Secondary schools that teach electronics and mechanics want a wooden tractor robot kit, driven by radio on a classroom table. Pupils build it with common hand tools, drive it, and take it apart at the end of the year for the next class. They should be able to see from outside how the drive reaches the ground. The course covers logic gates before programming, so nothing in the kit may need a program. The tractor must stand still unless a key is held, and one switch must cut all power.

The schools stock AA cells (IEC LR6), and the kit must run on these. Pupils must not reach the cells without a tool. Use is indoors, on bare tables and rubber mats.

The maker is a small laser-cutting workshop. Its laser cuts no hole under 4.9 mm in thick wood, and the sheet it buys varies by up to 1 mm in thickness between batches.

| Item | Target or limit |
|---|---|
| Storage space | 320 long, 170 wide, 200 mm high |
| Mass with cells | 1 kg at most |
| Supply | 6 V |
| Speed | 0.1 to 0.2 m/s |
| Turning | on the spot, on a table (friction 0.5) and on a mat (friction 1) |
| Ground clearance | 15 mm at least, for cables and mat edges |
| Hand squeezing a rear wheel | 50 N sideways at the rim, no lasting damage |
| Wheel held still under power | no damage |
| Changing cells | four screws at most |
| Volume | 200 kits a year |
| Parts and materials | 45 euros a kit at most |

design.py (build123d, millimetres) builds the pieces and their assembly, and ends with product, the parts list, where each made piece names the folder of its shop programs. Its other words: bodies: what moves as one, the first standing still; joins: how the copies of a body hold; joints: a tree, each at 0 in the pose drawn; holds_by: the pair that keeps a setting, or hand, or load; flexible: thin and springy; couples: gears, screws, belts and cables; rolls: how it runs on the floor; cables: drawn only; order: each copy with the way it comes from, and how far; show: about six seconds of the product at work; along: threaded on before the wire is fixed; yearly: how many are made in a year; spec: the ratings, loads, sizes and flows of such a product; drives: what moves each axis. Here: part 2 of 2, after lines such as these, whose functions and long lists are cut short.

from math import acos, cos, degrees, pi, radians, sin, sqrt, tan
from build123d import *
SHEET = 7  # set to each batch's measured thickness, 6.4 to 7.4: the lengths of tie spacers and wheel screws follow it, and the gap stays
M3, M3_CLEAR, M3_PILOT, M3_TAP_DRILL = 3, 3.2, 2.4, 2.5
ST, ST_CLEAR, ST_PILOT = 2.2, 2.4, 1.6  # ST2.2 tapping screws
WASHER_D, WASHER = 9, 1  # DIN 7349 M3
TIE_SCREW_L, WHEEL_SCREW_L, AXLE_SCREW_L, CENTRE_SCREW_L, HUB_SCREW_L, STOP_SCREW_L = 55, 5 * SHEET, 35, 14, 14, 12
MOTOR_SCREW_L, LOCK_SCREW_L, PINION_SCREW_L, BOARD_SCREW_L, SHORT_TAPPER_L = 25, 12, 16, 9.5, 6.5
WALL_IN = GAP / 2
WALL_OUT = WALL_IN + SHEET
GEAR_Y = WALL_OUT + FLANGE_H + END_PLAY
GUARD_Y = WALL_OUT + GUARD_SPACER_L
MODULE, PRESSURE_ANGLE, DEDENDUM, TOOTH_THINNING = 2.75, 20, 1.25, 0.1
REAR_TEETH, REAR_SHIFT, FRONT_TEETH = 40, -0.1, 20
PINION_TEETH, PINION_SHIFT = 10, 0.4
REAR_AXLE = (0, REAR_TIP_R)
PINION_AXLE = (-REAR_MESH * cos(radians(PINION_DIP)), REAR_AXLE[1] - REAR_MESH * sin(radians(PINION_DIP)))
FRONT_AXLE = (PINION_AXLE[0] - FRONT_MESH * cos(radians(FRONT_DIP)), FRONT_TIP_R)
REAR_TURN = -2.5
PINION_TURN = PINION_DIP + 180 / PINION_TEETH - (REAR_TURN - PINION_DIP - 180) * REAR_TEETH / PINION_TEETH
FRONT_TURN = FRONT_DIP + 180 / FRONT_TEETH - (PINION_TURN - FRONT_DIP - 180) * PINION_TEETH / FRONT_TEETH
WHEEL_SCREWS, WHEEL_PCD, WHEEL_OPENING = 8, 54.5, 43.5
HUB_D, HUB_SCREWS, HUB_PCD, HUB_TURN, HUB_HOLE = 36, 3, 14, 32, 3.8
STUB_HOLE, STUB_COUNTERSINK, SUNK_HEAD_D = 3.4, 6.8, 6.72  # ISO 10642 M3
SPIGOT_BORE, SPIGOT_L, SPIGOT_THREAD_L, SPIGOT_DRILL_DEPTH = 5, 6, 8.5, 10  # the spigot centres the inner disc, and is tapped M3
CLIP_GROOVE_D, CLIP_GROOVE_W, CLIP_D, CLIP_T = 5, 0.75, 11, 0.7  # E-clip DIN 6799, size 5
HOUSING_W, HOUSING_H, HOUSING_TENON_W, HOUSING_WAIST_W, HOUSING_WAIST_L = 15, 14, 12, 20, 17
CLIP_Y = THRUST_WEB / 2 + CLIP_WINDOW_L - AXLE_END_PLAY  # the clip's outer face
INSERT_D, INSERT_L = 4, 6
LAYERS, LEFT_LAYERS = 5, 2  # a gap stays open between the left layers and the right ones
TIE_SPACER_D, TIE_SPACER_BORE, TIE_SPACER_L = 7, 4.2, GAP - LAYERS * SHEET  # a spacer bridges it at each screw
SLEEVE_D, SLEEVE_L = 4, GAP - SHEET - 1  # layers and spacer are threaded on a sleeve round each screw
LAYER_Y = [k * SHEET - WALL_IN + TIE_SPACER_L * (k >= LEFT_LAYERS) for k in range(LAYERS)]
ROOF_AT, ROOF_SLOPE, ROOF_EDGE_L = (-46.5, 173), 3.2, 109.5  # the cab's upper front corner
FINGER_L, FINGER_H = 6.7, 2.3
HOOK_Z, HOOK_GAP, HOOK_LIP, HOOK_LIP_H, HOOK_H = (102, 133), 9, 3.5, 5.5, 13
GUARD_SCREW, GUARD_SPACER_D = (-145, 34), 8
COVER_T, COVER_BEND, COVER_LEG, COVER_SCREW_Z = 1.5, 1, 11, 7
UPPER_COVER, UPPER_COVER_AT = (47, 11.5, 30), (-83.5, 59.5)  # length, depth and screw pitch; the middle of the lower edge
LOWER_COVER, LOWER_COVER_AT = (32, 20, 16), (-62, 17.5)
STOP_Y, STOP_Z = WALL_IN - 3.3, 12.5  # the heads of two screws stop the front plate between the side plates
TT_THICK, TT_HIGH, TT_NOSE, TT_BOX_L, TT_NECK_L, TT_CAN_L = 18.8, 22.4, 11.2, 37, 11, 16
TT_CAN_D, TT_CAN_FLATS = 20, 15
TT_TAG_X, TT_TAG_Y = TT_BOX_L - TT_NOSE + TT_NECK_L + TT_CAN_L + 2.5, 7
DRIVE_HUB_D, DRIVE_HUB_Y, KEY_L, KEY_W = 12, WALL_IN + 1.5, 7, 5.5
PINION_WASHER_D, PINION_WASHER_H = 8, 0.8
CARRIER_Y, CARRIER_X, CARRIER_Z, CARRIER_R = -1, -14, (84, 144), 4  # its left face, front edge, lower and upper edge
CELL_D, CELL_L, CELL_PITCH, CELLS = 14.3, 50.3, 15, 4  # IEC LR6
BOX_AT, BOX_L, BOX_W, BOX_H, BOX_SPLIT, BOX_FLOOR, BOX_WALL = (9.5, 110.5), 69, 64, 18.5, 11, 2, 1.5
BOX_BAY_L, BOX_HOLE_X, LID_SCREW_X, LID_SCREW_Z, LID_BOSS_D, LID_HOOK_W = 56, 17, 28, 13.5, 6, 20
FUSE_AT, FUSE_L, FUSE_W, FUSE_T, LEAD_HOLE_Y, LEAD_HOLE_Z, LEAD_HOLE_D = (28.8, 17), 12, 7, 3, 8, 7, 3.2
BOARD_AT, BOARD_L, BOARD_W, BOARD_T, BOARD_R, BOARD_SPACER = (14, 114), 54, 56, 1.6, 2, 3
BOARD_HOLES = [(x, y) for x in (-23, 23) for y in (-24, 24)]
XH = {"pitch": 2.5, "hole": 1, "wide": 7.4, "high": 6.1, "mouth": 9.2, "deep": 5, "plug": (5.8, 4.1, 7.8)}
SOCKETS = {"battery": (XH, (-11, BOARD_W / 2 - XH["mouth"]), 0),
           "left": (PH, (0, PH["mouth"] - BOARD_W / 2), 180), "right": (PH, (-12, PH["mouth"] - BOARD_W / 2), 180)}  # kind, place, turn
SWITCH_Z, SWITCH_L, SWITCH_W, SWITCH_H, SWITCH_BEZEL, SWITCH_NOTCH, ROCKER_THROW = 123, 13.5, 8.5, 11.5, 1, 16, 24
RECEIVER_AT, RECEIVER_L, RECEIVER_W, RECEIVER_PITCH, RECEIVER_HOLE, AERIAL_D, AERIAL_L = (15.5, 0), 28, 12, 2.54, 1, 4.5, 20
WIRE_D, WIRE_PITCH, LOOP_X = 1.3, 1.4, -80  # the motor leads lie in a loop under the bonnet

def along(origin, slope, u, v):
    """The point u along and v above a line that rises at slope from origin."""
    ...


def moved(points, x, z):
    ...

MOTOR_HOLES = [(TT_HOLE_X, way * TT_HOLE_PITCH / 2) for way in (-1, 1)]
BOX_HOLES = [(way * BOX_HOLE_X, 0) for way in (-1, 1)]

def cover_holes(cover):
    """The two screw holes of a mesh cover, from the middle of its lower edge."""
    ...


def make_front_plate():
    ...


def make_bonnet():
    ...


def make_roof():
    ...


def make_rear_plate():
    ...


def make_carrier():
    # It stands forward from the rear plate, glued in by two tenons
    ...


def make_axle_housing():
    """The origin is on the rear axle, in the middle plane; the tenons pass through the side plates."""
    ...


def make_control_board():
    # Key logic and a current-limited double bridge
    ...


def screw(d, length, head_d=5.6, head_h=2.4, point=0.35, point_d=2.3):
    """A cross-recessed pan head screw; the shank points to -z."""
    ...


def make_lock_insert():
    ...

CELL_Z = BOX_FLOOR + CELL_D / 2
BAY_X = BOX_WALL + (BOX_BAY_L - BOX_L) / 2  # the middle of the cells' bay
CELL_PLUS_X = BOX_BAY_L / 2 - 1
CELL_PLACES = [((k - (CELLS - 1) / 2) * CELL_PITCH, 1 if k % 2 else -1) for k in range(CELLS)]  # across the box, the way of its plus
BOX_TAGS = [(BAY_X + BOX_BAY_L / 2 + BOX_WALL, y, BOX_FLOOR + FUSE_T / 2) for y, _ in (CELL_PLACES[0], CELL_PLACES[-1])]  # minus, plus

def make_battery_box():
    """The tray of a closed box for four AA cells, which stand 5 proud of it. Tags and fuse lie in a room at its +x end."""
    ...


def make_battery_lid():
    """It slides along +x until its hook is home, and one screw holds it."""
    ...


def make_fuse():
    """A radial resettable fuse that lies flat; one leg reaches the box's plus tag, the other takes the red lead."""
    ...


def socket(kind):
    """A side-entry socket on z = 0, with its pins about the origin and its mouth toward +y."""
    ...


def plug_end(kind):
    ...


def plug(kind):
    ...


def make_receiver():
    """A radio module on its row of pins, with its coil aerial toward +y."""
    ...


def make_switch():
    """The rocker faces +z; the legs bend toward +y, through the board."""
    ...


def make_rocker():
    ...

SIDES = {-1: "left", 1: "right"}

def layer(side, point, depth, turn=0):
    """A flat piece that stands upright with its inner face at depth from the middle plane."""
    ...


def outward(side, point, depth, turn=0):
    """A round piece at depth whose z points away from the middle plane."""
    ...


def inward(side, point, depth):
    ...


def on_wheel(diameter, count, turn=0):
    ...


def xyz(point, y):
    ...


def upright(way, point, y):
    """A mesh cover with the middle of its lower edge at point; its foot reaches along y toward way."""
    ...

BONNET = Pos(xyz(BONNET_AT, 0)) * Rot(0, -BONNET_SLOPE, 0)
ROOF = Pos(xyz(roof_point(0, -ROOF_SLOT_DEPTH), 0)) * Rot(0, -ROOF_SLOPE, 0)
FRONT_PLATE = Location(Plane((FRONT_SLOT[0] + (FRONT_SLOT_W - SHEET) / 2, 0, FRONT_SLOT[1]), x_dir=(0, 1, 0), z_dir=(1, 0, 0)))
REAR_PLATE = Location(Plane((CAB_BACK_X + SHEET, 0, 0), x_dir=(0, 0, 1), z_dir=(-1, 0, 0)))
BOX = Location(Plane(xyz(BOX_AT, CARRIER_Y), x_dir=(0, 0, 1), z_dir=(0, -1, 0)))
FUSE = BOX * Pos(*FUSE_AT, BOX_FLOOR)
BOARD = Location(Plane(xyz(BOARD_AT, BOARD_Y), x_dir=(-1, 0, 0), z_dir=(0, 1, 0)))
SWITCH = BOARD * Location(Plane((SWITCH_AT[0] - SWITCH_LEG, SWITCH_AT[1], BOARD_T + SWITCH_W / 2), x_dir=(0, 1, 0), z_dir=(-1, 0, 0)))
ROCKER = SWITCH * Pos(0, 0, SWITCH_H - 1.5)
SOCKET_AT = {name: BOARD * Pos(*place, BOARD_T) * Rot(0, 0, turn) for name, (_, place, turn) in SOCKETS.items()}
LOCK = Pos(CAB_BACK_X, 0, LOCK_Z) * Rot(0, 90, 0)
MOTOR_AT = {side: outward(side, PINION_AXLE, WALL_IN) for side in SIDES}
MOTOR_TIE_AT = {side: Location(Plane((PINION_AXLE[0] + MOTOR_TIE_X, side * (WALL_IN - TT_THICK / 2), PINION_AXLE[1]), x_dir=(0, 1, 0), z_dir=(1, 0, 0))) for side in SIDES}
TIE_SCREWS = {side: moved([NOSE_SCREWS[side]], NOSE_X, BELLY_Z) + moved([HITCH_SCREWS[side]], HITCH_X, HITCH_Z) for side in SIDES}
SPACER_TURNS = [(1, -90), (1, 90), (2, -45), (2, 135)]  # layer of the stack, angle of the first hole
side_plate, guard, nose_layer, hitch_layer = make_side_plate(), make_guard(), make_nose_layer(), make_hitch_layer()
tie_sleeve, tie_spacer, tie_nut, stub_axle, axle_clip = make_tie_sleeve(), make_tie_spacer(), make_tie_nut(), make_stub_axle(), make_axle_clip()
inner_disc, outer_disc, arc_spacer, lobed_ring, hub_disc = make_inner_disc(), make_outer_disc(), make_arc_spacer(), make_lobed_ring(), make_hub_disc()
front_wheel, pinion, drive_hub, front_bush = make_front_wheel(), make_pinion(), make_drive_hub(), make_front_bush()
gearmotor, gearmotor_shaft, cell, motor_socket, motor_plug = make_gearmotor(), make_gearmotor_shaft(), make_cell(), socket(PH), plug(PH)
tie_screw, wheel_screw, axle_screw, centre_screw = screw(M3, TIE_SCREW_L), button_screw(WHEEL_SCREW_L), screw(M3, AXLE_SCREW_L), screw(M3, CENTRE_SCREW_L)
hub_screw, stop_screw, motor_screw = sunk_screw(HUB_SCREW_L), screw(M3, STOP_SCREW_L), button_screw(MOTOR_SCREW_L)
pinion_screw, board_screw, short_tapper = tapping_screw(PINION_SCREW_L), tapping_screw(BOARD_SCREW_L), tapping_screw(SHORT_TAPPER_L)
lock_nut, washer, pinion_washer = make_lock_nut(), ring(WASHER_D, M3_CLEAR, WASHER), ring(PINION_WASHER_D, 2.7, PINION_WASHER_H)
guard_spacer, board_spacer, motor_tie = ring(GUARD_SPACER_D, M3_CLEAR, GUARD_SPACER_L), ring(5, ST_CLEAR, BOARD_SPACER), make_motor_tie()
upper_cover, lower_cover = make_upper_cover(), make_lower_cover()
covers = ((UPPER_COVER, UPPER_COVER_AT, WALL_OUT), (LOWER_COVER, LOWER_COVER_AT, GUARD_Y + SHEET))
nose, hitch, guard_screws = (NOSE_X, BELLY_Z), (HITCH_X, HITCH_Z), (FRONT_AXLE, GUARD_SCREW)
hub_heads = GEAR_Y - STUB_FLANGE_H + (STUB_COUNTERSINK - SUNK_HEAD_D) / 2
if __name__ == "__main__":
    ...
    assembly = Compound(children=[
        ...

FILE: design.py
        *[outward(s, p, WALL_OUT) * tie_screw for s in SIDES for p in TIE_SCREWS[s]],  # Tie screw
        *[outward(s, p, (SHEET - SLEEVE_L) / 2) * tie_sleeve for s in SIDES for p in TIE_SCREWS[s]],  # Tie sleeve
        *[outward(1, p, LAYER_Y[LEFT_LAYERS] - TIE_SPACER_L) * tie_spacer for s in SIDES for p in TIE_SCREWS[s]],  # Tie spacer
        *[outward(-s, p, WALL_IN - SHEET, 30) * tie_nut for s in SIDES for p in TIE_SCREWS[s]],  # Tie nut
        FRONT_PLATE * make_front_plate(),  # Front plate-1
        *[FRONT_PLATE * Pos(s * STOP_Y, STOP_Z, SHEET) * stop_screw for s in SIDES],  # Stop screw
        BONNET * make_bonnet(),  # Bonnet-1
        ROOF * make_roof(),  # Roof-1
        REAR_PLATE * make_rear_plate(),  # Rear plate-1
        *[upright(s, UPPER_COVER_AT, s * WALL_OUT) * upper_cover for s in SIDES],  # Upper cover
        *[upright(-s, LOWER_COVER_AT, s * (GUARD_Y + SHEET + COVER_T)) * lower_cover for s in SIDES],  # Lower cover
        *[outward(s, p, depth + COVER_T) * short_tapper for s in SIDES for cover, at, depth in covers for p in moved(cover_holes(cover), *at)],  # Cover screw
        *[layer(s, (0, 0), GUARD_Y) * guard for s in SIDES],  # Guard
        *[outward(s, GUARD_SCREW, WALL_OUT) * guard_spacer for s in SIDES],  # Guard spacer
        *[outward(s, FRONT_AXLE, WALL_OUT) * front_bush for s in SIDES],  # Front bush
        *[outward(s, p, GUARD_Y + SHEET) * axle_screw for s in SIDES for p in guard_screws],  # Axle screw
        *[place * washer for s in SIDES for place in (*(inward(s, p, WALL_IN) for p in guard_screws), inward(s, FRONT_AXLE, GUARD_Y))],  # Washer
        *[inward(s, p, WALL_IN - WASHER) * lock_nut for s in SIDES for p in guard_screws],  # Lock nut
        Pos(xyz(REAR_AXLE, 0)) * make_axle_housing(),  # Axle housing-1
        *[outward(s, REAR_AXLE, GEAR_Y, REAR_TURN + HUB_TURN) * stub_axle for s in SIDES],  # Stub axle
        *[outward(s, REAR_AXLE, CLIP_Y - CLIP_T, 90) * axle_clip for s in SIDES],  # Axle clip
        *[outward(s, REAR_AXLE, GEAR_Y + 2 * SHEET) * centre_screw for s in SIDES],  # Centre screw
        *[layer(s, FRONT_AXLE, GEAR_Y, FRONT_TURN) * front_wheel for s in SIDES],  # Front wheel
        *[layer(s, REAR_AXLE, GEAR_Y, REAR_TURN) * inner_disc for s in SIDES],  # Inner disc
        *[outward(s, REAR_AXLE, GEAR_Y + SHEET, REAR_TURN + HUB_TURN) * hub_disc for s in SIDES],  # Hub disc
        *[layer(s, REAR_AXLE, GEAR_Y + k * SHEET, REAR_TURN + turn) * arc_spacer for s in SIDES for k, turn in SPACER_TURNS],  # Arc spacer
        *[layer(s, REAR_AXLE, GEAR_Y + 3 * SHEET, REAR_TURN) * outer_disc for s in SIDES],  # Outer disc
        *[layer(s, REAR_AXLE, GEAR_Y + 4 * SHEET, REAR_TURN) * lobed_ring for s in SIDES],  # Lobed ring
        *[inward(s, p, GEAR_Y) * wheel_screw for s in SIDES for p in on_wheel(WHEEL_PCD, WHEEL_SCREWS)],  # Wheel screw
        *[inward(s, p, hub_heads) * hub_screw for s in SIDES for p in on_wheel(HUB_PCD, HUB_SCREWS, HUB_TURN)],  # Hub screw
        *[MOTOR_AT[s] * gearmotor for s in SIDES],  # Gearmotor
        *[outward(s, PINION_AXLE, WALL_IN, PINION_TURN) * gearmotor_shaft for s in SIDES],  # Gearmotor shaft
        *[inward(s, p, WALL_IN - TT_THICK) * motor_screw for s in SIDES for p in moved(MOTOR_HOLES, *PINION_AXLE)],  # Motor screw
        *[outward(s, PINION_AXLE, DRIVE_HUB_Y, PINION_TURN) * drive_hub for s in SIDES],  # Drive hub
        *[layer(s, PINION_AXLE, GEAR_Y, PINION_TURN) * pinion for s in SIDES],  # Pinion
        *[outward(s, PINION_AXLE, GEAR_Y + SHEET) * pinion_washer for s in SIDES],  # Pinion washer
        *[outward(s, PINION_AXLE, GEAR_Y + SHEET + PINION_WASHER_H) * pinion_screw for s in SIDES],  # Pinion screw
        layer(1, (0, 0), CARRIER_Y) * make_carrier(),  # Carrier-1
        LOCK * make_lock_insert(),  # Lock insert-1
        LOCK * Pos(0, 0, SHEET) * screw(M3, LOCK_SCREW_L),  # Lock screw-1
        BOX * make_battery_box(),  # Battery box-1
        BOX * make_battery_lid(),  # Battery lid-1
        BOX * Pos(LID_SCREW_X, 0, LID_SCREW_Z) * board_screw,  # Lid screw-1
        *[BOX * Pos(x, y, BOX_FLOOR) * short_tapper for x, y in BOX_HOLES],  # Box screw
        *[BOX * Pos(BAY_X + way * (CELL_PLUS_X - CELL_L), y, CELL_Z) * Rot(0, way * 90, 0) * cell for y, way in CELL_PLACES],  # Cell
        FUSE * make_fuse(),  # Fuse-1
        BOARD * make_control_board(),  # Control board-1
        *[BOARD * Pos(x, y, -BOARD_SPACER) * board_spacer for x, y in BOARD_HOLES],  # Board spacer
        *[BOARD * Pos(x, y, BOARD_T) * board_screw for x, y in BOARD_HOLES],  # Board screw
        BOARD * Pos(*RECEIVER_AT, BOARD_T) * make_receiver(),  # Receiver-1
        SWITCH * make_switch(),  # Switch-1
        ROCKER * Rot(0, -ROCKER_THROW / 2, 0) * make_rocker(),  # Rocker-1
        SOCKET_AT["battery"] * socket(XH),  # Battery socket-1
        SOCKET_AT["battery"] * plug(XH),  # Battery plug-1
        *[SOCKET_AT[name] * motor_socket for name in SIDES.values()],  # Motor socket
        *[SOCKET_AT[name] * motor_plug for name in SIDES.values()],  # Motor plug
        *[place * motor_tie for place in MOTOR_TIE_AT.values()],  # Motor tie
    ])


# ---------------------------------------------------------------- product
UP, DOWN, AHEAD, BACK, LEFT, RIGHT = [0, 0, 1], [0, 0, -1], [-1, 0, 0], [1, 0, 0], [0, -1, 0], [0, 1, 0]
RATIO = REAR_TEETH / PINION_TEETH
MESH_EFFICIENCY = 0.9
# N m at the 120:1 gearbox's shaft, which gives 0.085 an ampere: rated at 0.5 A, the peak at the driver's limit of 0.68 A
MOTOR_RATED, MOTOR_PEAK, MOTOR_RPM = 0.042, 0.057, 88
BLOCKS = ("Nose", "Hitch")


def of_side(side, name, each=1):
    """The copies of a piece that belong to one side."""
    return [f"{name}-{k + 1 + each * (side > 0)}" for k in range(each)]


def every(name, count):
    return [f"{name}-{k + 1}" for k in range(count)]


def put(copies, way=None, travel=20):
    return {"put": copies, "from": way, "travel": travel} if way else {"put": copies}


def made(name, material="plywood", finish="pine"):
    return {"folder": name.lower().replace(" ", "_"), "material": material, "finish": finish}


def machine_screw(name, length, pitch, head=0):
    return {"bought": f"{name}, M3x{length}", "material": "steel", "finish": "zinc steel",
            "threads": [{"male": True, "d": M3, "pitch": pitch, "from": [0, 0, -head], "to": [0, 0, -length]}]}


def wood_biting(name, length, head=0):
    """A plain M3 machine screw with no nut: it presses its own thread into the plywood."""
    return machine_screw(name, length, -0.5, head)


def block_steps(block):
    """Nose and hitch are built aside on their two sleeves, which line up the layers and keep the spacers captive."""
    pair = lambda name: [of_side(side, name, len(BLOCKS))[BLOCKS.index(block)] for side in SIDES]
    layers, nuts = every(f"{block} layer", LAYERS - 2), pair("Tie nut")
    return {"group": block.lower(), "steps": [
        put(layers[-1:]), put(pair("Tie sleeve"), LEFT, 40), put(layers[1:2], LEFT, 30), put(pair("Tie spacer"), LEFT, 30), put(layers[:1], LEFT),
        put([f"{block} left layer-1"], LEFT), put([f"{block} right layer-1"], RIGHT), put(nuts[:1], RIGHT), put(nuts[1:], LEFT)]}


def wheel_steps(side):
    out, inside, spacers = [0, side, 0], [0, -side, 0], of_side(side, "Arc spacer", 4)
    return {"group": f"{SIDES[side]} rear wheel", "steps": [
        put(of_side(side, "Inner disc")), put(of_side(side, "Stub axle"), inside), put(of_side(side, "Hub screw", HUB_SCREWS), inside, 45),
        put(of_side(side, "Hub disc"), out), put(of_side(side, "Centre screw"), out),
        put(spacers[:2], out), put(spacers[2:], out), put(of_side(side, "Outer disc"), out), put(of_side(side, "Lobed ring"), out),
        put(of_side(side, "Wheel screw", WHEEL_SCREWS), inside, 50)]}


def side_steps(side):
    out, inside = [0, side, 0], [0, -side, 0]
    return {"group": f"{SIDES[side]} side", "steps": [
        put(of_side(side, "Side plate")),
        put(of_side(side, "Gearmotor") + of_side(side, "Gearmotor shaft"), inside), put(of_side(side, "Motor screw", 2), inside, 30),
        {"put": of_side(side, "Motor tie"), "in_place": "tied"},
        put(of_side(side, "Drive hub"), out), put(of_side(side, "Pinion"), out), put(of_side(side, "Pinion washer"), out), put(of_side(side, "Pinion screw"), out),
        put(of_side(side, "Upper cover"), out), put(of_side(side, "Cover screw", 4)[:2], out)]}


def running_gear_steps(side):
    """Wheels and guard go on the closed chassis; clip, washers and nuts come up through the open belly."""
    out, washers, from_belly = [0, side, 0], of_side(side, "Washer", 3), [[0, -10 * side, 0], [0, 0, -25]]
    return [put([f"@{SIDES[side]} rear wheel"], out, 35), put(of_side(side, "Axle clip"), DOWN, 45),
            put(of_side(side, "Front bush") + of_side(side, "Guard spacer"), out), put(of_side(side, "Front wheel"), out), put(washers[2:], out),
            {"put": of_side(side, "Guard"), "path": [out, [-30, 0, 0], [0, 30 * side, 0]]}, put(of_side(side, "Axle screw", 2), out, 40),
            {"put": washers[:2], "path": from_belly}, {"put": of_side(side, "Lock nut", 2), "path": from_belly},
            put(of_side(side, "Lower cover"), DOWN), put(of_side(side, "Cover screw", 4)[2:], out)]


def pack_steps():
    """The power pack is built, wired and loaded on the bench."""
    return [{"group": "board", "steps": [
                put(["Control board-1"]), put(["Battery socket-1", *every("Motor socket", 2), "Receiver-1"], RIGHT), put(["Switch-1", "Rocker-1"], RIGHT)]},
            {"group": "power pack", "steps": [
                put(["Rear plate-1"]), put(["Carrier-1"], AHEAD), put(["Battery box-1"], LEFT), put(every("Box screw", 2), LEFT), put(["Fuse-1"], LEFT),
                put(every("Board spacer", 4), RIGHT), put(["@board"], RIGHT), put(every("Board screw", 4), RIGHT), put(["Battery plug-1"], UP),
                put(every("Cell", CELLS), LEFT), {"put": ["Battery lid-1"], "path": [[0, 0, -1.2], [0, -20, 0]]}, put(["Lid screw-1"], LEFT),
                # The motor plugs go in while the pack is held just behind the cab, with their leads drawn out through its back
                put(every("Motor plug", 2), DOWN)]}]


def point(place, x, y, z):
    return list((place * Pos(x, y, z)).position)


def wire(colour, *points):
    return {"d": WIRE_D, "finish": f"{colour} plastic", "through": [["chassis", list(p), way] for p, way in points]}


def pole(name, way):
    """Where a wire enters its plug; way -1 is pin 1."""
    kind = SOCKETS[name][0]
    return point(SOCKET_AT[name], way * kind["pitch"] / 2, plug_end(kind), kind["high"] / 2)


def under_tie(side, lane):
    """Where a wire passes under a gearmotor's tie; lane 1 is the outer one."""
    return point(MOTOR_TIE_AT[side], side * lane * WIRE_PITCH, (TT_CAN_D + WIRE_PITCH) / 2, 0)


def motor_wires(side):
    """The motors face opposite ways, so red on the lower tag of both turns both sides the same way."""
    x, y, z = PINION_AXLE[0] + TT_TAG_X, side * (WALL_IN - TT_THICK / 2), PINION_AXLE[1]
    level = REAR_AXLE[1] + HOUSING_H / 2 + 4

    def loop(lane, end):
        tie, back_y = under_tie(side, lane), end[1] + 2 * side + side * lane * WIRE_PITCH
        return [(tie, AHEAD), ((LOOP_X + 12, tie[1], tie[2] + 4), AHEAD), ((LOOP_X, (tie[1] + back_y) / 2 + side, level - 6), UP), ((LOOP_X + 16, back_y, level + 3), BACK),
                ((-2, back_y, level), BACK), (end, UP)]

    return [wire("red", ((x, y, z - TT_TAG_Y), BACK), ((x + 7, y + 2.5 * side, z + 1), UP), ((x - 2, y + 2.5 * side, z + 11), AHEAD), *loop(1, pole(SIDES[side], -side))),
            wire("black", ((x, y, z + TT_TAG_Y), UP), ((x - 4.5, y, z + 11.5), AHEAD), *loop(0, pole(SIDES[side], side)))]


def battery_wires():
    """From the fuse and the minus tag, out through the box's end wall and over the carrier."""
    def lead(colour, start, way, lane, *inside):
        hole, end = point(BOX, BOX_L / 2, LEAD_HOLE_Y + lane * WIRE_PITCH / 2, LEAD_HOLE_Z), pole("battery", -lane)
        return wire(colour, (start, way), *inside, (hole, UP), (((hole[0] + end[0]) / 2, (hole[1] + end[1]) / 2 - lane, hole[2] + 10), [1, 1, 0]), (end, DOWN))

    return [lead("red", point(FUSE, 2.5, FUSE_L / 2 + 1, FUSE_T / 2), LEFT, 1, (point(FUSE, 0, 0, 7), BACK)),
            lead("black", point(BOX, BOX_TAGS[0][0] + 1, *BOX_TAGS[0][1:]), AHEAD, -1, (point(BOX, BOX_L / 2 - 2.3, 0, LEAD_HOLE_Z), AHEAD))]


PAN_HEAD, BUTTON_HEAD = "pan head machine screw ISO 7045, cross recess", "button head machine screw ISO 7380, class 10.9"
TT_MOTOR = "TT geared DC motor 120:1, 3 to 6 V, 88 rpm, 1.5 A stall, single shaft, with leads"
ROCKER_SWITCH = "KCD11 rocker switch 3 A, right-angle board pins"

product = {
    "name": "Laser-cut plywood tractor robot",
    "yearly": 200,
    "pieces": {
        **{name: made(name) for name in ("Side plate", *(f"{block}{end} layer" for block in BLOCKS for end in ("", " left", " right")),
                                         "Front plate", "Bonnet", "Roof", "Rear plate", "Carrier", "Guard",
                                         "Front wheel", "Pinion", "Inner disc", "Outer disc", "Arc spacer", "Lobed ring", "Hub disc")},
        "Drive hub": made("Drive hub", "PETG", "black plastic"),
        "Axle housing": made("Axle housing", "PETG", "black plastic"),
        **{name: made(name, "PETG", "#dce8ec plastic") for name in ("Upper cover", "Lower cover")},  # clear sheet
        "Stub axle": {**made("Stub axle", "aluminium 6061-T6", "aluminium"),
                      "threads": [{"male": False, "d": M3, "pitch": 0.5, "from": [0, 0, SPIGOT_L], "to": [0, 0, SPIGOT_L - SPIGOT_THREAD_L]}]},
        "Front bush": made("Front bush", "brass C360", "brass"),
        "Tie sleeve": made("Tie sleeve", "aluminium 6063-T6", "aluminium"),
        "Tie spacer": made("Tie spacer", "PA6", "black plastic"),
        "Control board": made("Control board", "FR4", "green plastic"),
        "Tie screw": machine_screw(PAN_HEAD, TIE_SCREW_L, pitch=0.5),
        "Wheel screw": wood_biting(f"{BUTTON_HEAD}, cut from 40 long", WHEEL_SCREW_L),
        "Hub screw": wood_biting("countersunk machine screw ISO 10642", HUB_SCREW_L, head=(SUNK_HEAD_D - M3) / 2),
        "Stop screw": wood_biting(PAN_HEAD, STOP_SCREW_L),
        "Motor screw": wood_biting(BUTTON_HEAD, MOTOR_SCREW_L),
        **{name: {"bought": f"ISO7045 M3x{length}", "finish": "zinc steel"}
           for name, length in (("Axle screw", AXLE_SCREW_L), ("Centre screw", CENTRE_SCREW_L), ("Lock screw", LOCK_SCREW_L))},
        "Tie nut": {"bought": "ISO4032 M3", "finish": "zinc steel"},
        "Lock nut": {"bought": "ISO10511 M3", "finish": "zinc steel"},
        "Lock insert": {"bought": f"INSERT M3x{INSERT_L}", "finish": "brass"},
        "Axle clip": {"bought": f"DIN6799 {CLIP_GROOVE_D}", "finish": "blackened steel", "flexible": True},
        "Washer": {"bought": "thick washer DIN 7349 M3, 3.2 x 9 x 1", "material": "steel", "finish": "zinc steel"},
        "Guard spacer": {"bought": "nylon spacer 8 x 3.2 x 12", "material": "PA6", "finish": "white plastic"},
        "Board spacer": {"bought": "nylon spacer 5 x 2.4 x 3", "material": "PA6", "finish": "white plastic"},
        "Pinion washer": {"bought": "large washer DIN 9021 M2.5, 2.7 x 8 x 0.8", "material": "steel", "finish": "blackened steel"},
        "Pinion screw": {"bought": f"TAPPING {ST}x{PINION_SCREW_L}", "finish": "blackened steel"},
        "Board screw": {"bought": f"TAPPING {ST}x{BOARD_SCREW_L}", "finish": "zinc steel"},
        "Lid screw": {"bought": f"TAPPING {ST}x{BOARD_SCREW_L}", "finish": "zinc steel"},
        "Box screw": {"bought": f"TAPPING {ST}x{SHORT_TAPPER_L}", "finish": "zinc steel"},
        "Cover screw": {"bought": f"TAPPING {ST}x{SHORT_TAPPER_L}", "finish": "zinc steel"},
        "Gearmotor": {"bought": TT_MOTOR, "material": "ABS", "finish": "#e8b810 plastic", "grams": 28},
        "Gearmotor shaft": {"bought": TT_MOTOR, "material": "acetal (POM)", "finish": "white plastic", "grams": 2},
        "Battery box": {"bought": "closed battery box 4 x AA, 69 x 64 x 18.5, tray with spring contacts and leads", "material": "ABS", "finish": "black plastic", "grams": 19},
        "Battery lid": {"bought": "screw-held lid of the closed battery box 4 x AA", "material": "ABS", "finish": "black plastic", "grams": 9},
        "Cell": {"bought": "CELL AA", "grams": 23},
        "Fuse": {"bought": "resettable PTC fuse, radial, 16 V, holds 1.5 A, trips at 3 A", "finish": "#d8a020 plastic", "material": "copper", "grams": 0.4},
        "Receiver": {"bought": "RX480E-4 radio receiver module, 433 MHz, 3.3 to 5 V, four momentary outputs, coil aerial", "material": "FR4", "finish": "green plastic", "grams": 2.5},
        "Switch": {"bought": ROCKER_SWITCH, "material": "PA6", "finish": "black plastic", "grams": 1.6},
        "Rocker": {"bought": ROCKER_SWITCH, "material": "PA6", "finish": "black plastic", "grams": 0.4},
        "Battery socket": {"bought": "JST XH socket S2B-XH-A, side entry, 2 poles, 3 A", "material": "PA6", "finish": "white plastic", "grams": 0.3},
        "Battery plug": {"bought": "JST XH plug XHP-2, keyed, 2 poles, 3 A", "material": "PA6", "finish": "white plastic", "grams": 0.2},
        "Motor socket": {"bought": "JST PH socket S2B-PH-K-S, side entry, 2 poles, 2 A", "material": "PA6", "finish": "white plastic", "grams": 0.2},
        "Motor plug": {"bought": "JST PH plug PHR-2, keyed, 2 poles, 2 A", "material": "PA6", "finish": "white plastic", "grams": 0.1},
        "Motor tie": {"bought": "nylon cable tie 2.5 x 100", "material": "PA6", "finish": "black plastic"},
    },
    "bodies": {
        "chassis": [],
        **{f"{name} rear wheel": [copy for piece, each in (("Inner disc", 1), ("Hub disc", 1), ("Arc spacer", 4), ("Outer disc", 1), ("Lobed ring", 1), ("Stub axle", 1),
                                                           ("Axle clip", 1), ("Centre screw", 1), ("Wheel screw", WHEEL_SCREWS), ("Hub screw", HUB_SCREWS))
                                  for copy in of_side(side, piece, each)] for side, name in SIDES.items()},
        **{f"{name} pinion": [of_side(side, piece)[0] for piece in ("Gearmotor shaft", "Drive hub", "Pinion", "Pinion washer", "Pinion screw")] for side, name in SIDES.items()},
        **{f"{name} front wheel": of_side(side, "Front wheel") for side, name in SIDES.items()},
        "rocker": ["Rocker-1"],
    },
    # The front plate and the axle housing need no join: their tabs lie in closed slots. The bonnet rests in its slots, with 1.5 of play.
    "joins": [
        *[[plate, wall, "rests"] for plate in ("Roof-1", "Bonnet-1") for wall in every("Side plate", 2)],
        ["Carrier-1", "Rear plate-1", "glue"], ["Lock insert-1", "Axle housing-1", "press"], ["Fuse-1", "Battery box-1", "solder"],
        *[[clip, stub, "snap"] for clip, stub in zip(every("Axle clip", 2), every("Stub axle", 2))],
        *[[part, "Control board-1", "solder"] for part in ["Switch-1", "Receiver-1", "Battery socket-1", *every("Motor socket", 2)]],
        ["Battery plug-1", "Battery socket-1", "press"], *[[*pair, "press"] for pair in zip(every("Motor plug", 2), every("Motor socket", 2))],
        *[[tie, motor, "tie"] for tie, motor in zip(every("Motor tie", 2), every("Gearmotor", 2))],
    ],
    "joints": [
        *[{"name": f"{name} {part}", "type": "hinge", "on": "chassis", "moves": f"{name} {part}", "at": xyz(axle, side * depth), "axis": [0, -1, 0]}
          for side, name in SIDES.items() for part, axle, depth in (("rear wheel", REAR_AXLE, (CLIP_Y + WALL_OUT) / 2), ("pinion", PINION_AXLE, GEAR_Y + SHEET / 2),
                                                                    ("front wheel", FRONT_AXLE, GEAR_Y + SHEET / 2))],
        {"name": "power", "type": "hinge", "on": "chassis", "moves": "rocker", "at": point(ROCKER, 0, 0, 0), "axis": LEFT, "range": [0, ROCKER_THROW],
         "holds_by": ["Rocker-1", "Switch-1"]},
    ],
    "couples": [couple for side, name in SIDES.items() for couple in (
        {"follows": f"{name} pinion", "drive": f"{name} rear wheel", "ratio": -RATIO, "between": of_side(side, "Pinion") + of_side(side, "Inner disc")},
        {"follows": f"{name} front wheel", "drive": f"{name} pinion", "ratio": -PINION_TEETH / FRONT_TEETH, "between": of_side(side, "Front wheel") + of_side(side, "Pinion")})],
    # The gearmotor turns the pinion, which drives both wheels of its side; the drive is rated at the rear wheel
    # It gives 0.15 N m there, 0.2 at its peak. A turn on the spot asks 0.08 on a table and 0.17 on a mat of friction 1. Ground speed is 0.13 m/s.
    "drives": [{"joint": f"{name} rear wheel", "by": of_side(side, "Gearmotor") + of_side(side, "Gearmotor shaft"), "rated": MOTOR_RATED * RATIO * MESH_EFFICIENCY,
                "peak": MOTOR_PEAK * RATIO * MESH_EFFICIENCY, "speed": MOTOR_RPM * 6 / RATIO} for side, name in SIDES.items()],
    "rolls": {"along": AHEAD, "wheels": [wheel for side, name in SIDES.items() for wheel in (
        [f"{name} rear wheel", *of_side(side, "Outer disc"), *of_side(side, "Inner disc")], [f"{name} front wheel", *of_side(side, "Front wheel")])]},
    # Rail VM: four AA cells in one closed box, 6 V; 0.5 A running, 1.4 A at most.
    #   The resettable fuse (holds 1.5 A) is soldered to the plus tag inside the box, so all that leaves the box is fused.
    #   A red and a black 24 AWG wire bring it to J1 (JST XH, 3 A), whose plug is too large for the motors' sockets. Q1 blocks reversed cells.
    #   The rocker switch SW1 (3 A) in the rear plate is the stop and cuts everything. VM feeds the driver U1 and the regulator U4.
    #   The suppressor D2 holds VM under 9 V when the tractor is pushed by hand; Q1's gate bears 12 V, and U1, U4 and the capacitors 16 V or more.
    # Rail 3V3, 8 mA: from U4. It feeds the receiver A1, the key logic U2 and U3, and the lamp D1.
    # Command: a bought four-key 433 MHz fob (forward, back, spin left, spin right), which is a unit of its own and is left out.
    #   The tractor stands still at switch-on, runs only while a key is held, and coasts when it is let go or out of range.
    #   Each key takes effect after 0.3 s, so a motor has run down (0.1 s) before it is reversed; opposite keys together brake.
    # Left motor: outputs 3 and 4 of U1 (DRV8847, with dead time and thermal cut-out), J2 (JST PH, 2 A), a red and a black 24 AWG wire.
    # Right motor: outputs 1 and 2 of U1, J3 (JST PH, 2 A), a red and a black 24 AWG wire.
    #   Each bridge chops at 0.15 V / 0.22 ohm = 0.68 A, so a jammed motor takes 1.9 W, and only while a key is held; braking peaks at 1 A.
    # There is no holding brake, encoder or fan, and no wire crosses a joint.
    # The motor leads run 170 from tie to plug and lie in a loop; with the power pack drawn 80 back, clear of the cab, they need 140.
    "cables": [*battery_wires(), *motor_wires(-1), *motor_wires(1)],
    "order": [
        wheel_steps(-1), wheel_steps(1), side_steps(-1), side_steps(1), *[block_steps(block) for block in BLOCKS], *pack_steps(),
        {"group": "front", "steps": [put(["Front plate-1"]), put(every("Stop screw", 2), BACK)]},
        {"group": "housing", "steps": [put(["Axle housing-1"]), put(["Lock insert-1"], BACK)]},
        # A 3 mm pin through a spare hole clocks each block to the plate while its first screw is drawn tight
        put(["@right side"]), put(["@nose"], LEFT, 50), put(["@hitch"], LEFT, 50), put(of_side(1, "Tie screw", 2), RIGHT, 60),
        put(["@front"], LEFT, 50), put(["Bonnet-1"], LEFT, 50), put(["@housing"], LEFT, 50),
        # No lead joins the two sides: each motor's lead hangs free until the power pack goes in
        put(["@left side"], LEFT, 40), put(of_side(-1, "Tie screw", 2), LEFT, 60), *running_gear_steps(-1), *running_gear_steps(1),
        # To change the cells: undo the lock screw, lift the pack off its hooks, draw it back and open the box
        {"put": ["@power pack"], "path": [[1.8, 0, 0], [0, 0, HOOK_LIP_H + 0.2], [80, 0, 0]]}, put(["Lock screw-1"], BACK),
        {"put": ["Roof-1"], "path": [xyz(along((0, 0), ROOF_SLOPE, FINGER_L + 0.3, FINGER_H - 0.3), 0), xyz(along((0, 0), ROOF_SLOPE, 0, 25), 0)]},
    ],
    "show": [{"move": {"power": ROCKER_THROW}, "seconds": 0.6},
             {"move": {"roll": 320}, "seconds": 2.5, "steady": True},
             {"move": {"roll": 320}, "seconds": 0.3},
             {"move": {"roll": 0}, "seconds": 2.5, "steady": True},
             {"move": {"power": 0}, "seconds": 0.6}],
    # The load is a hand that squeezes a rear wheel at its rim.
    "spec": {"grams": 800, "volts": 6,
             "loads": [{"on": "Outer disc-1", "newtons": 50, "way": RIGHT, "at": [REAR_AXLE[0], -GEAR_Y - 4 * SHEET, REAR_AXLE[1] + MODULE * (REAR_TEETH / 2 - DEDENDUM)]}]},
}
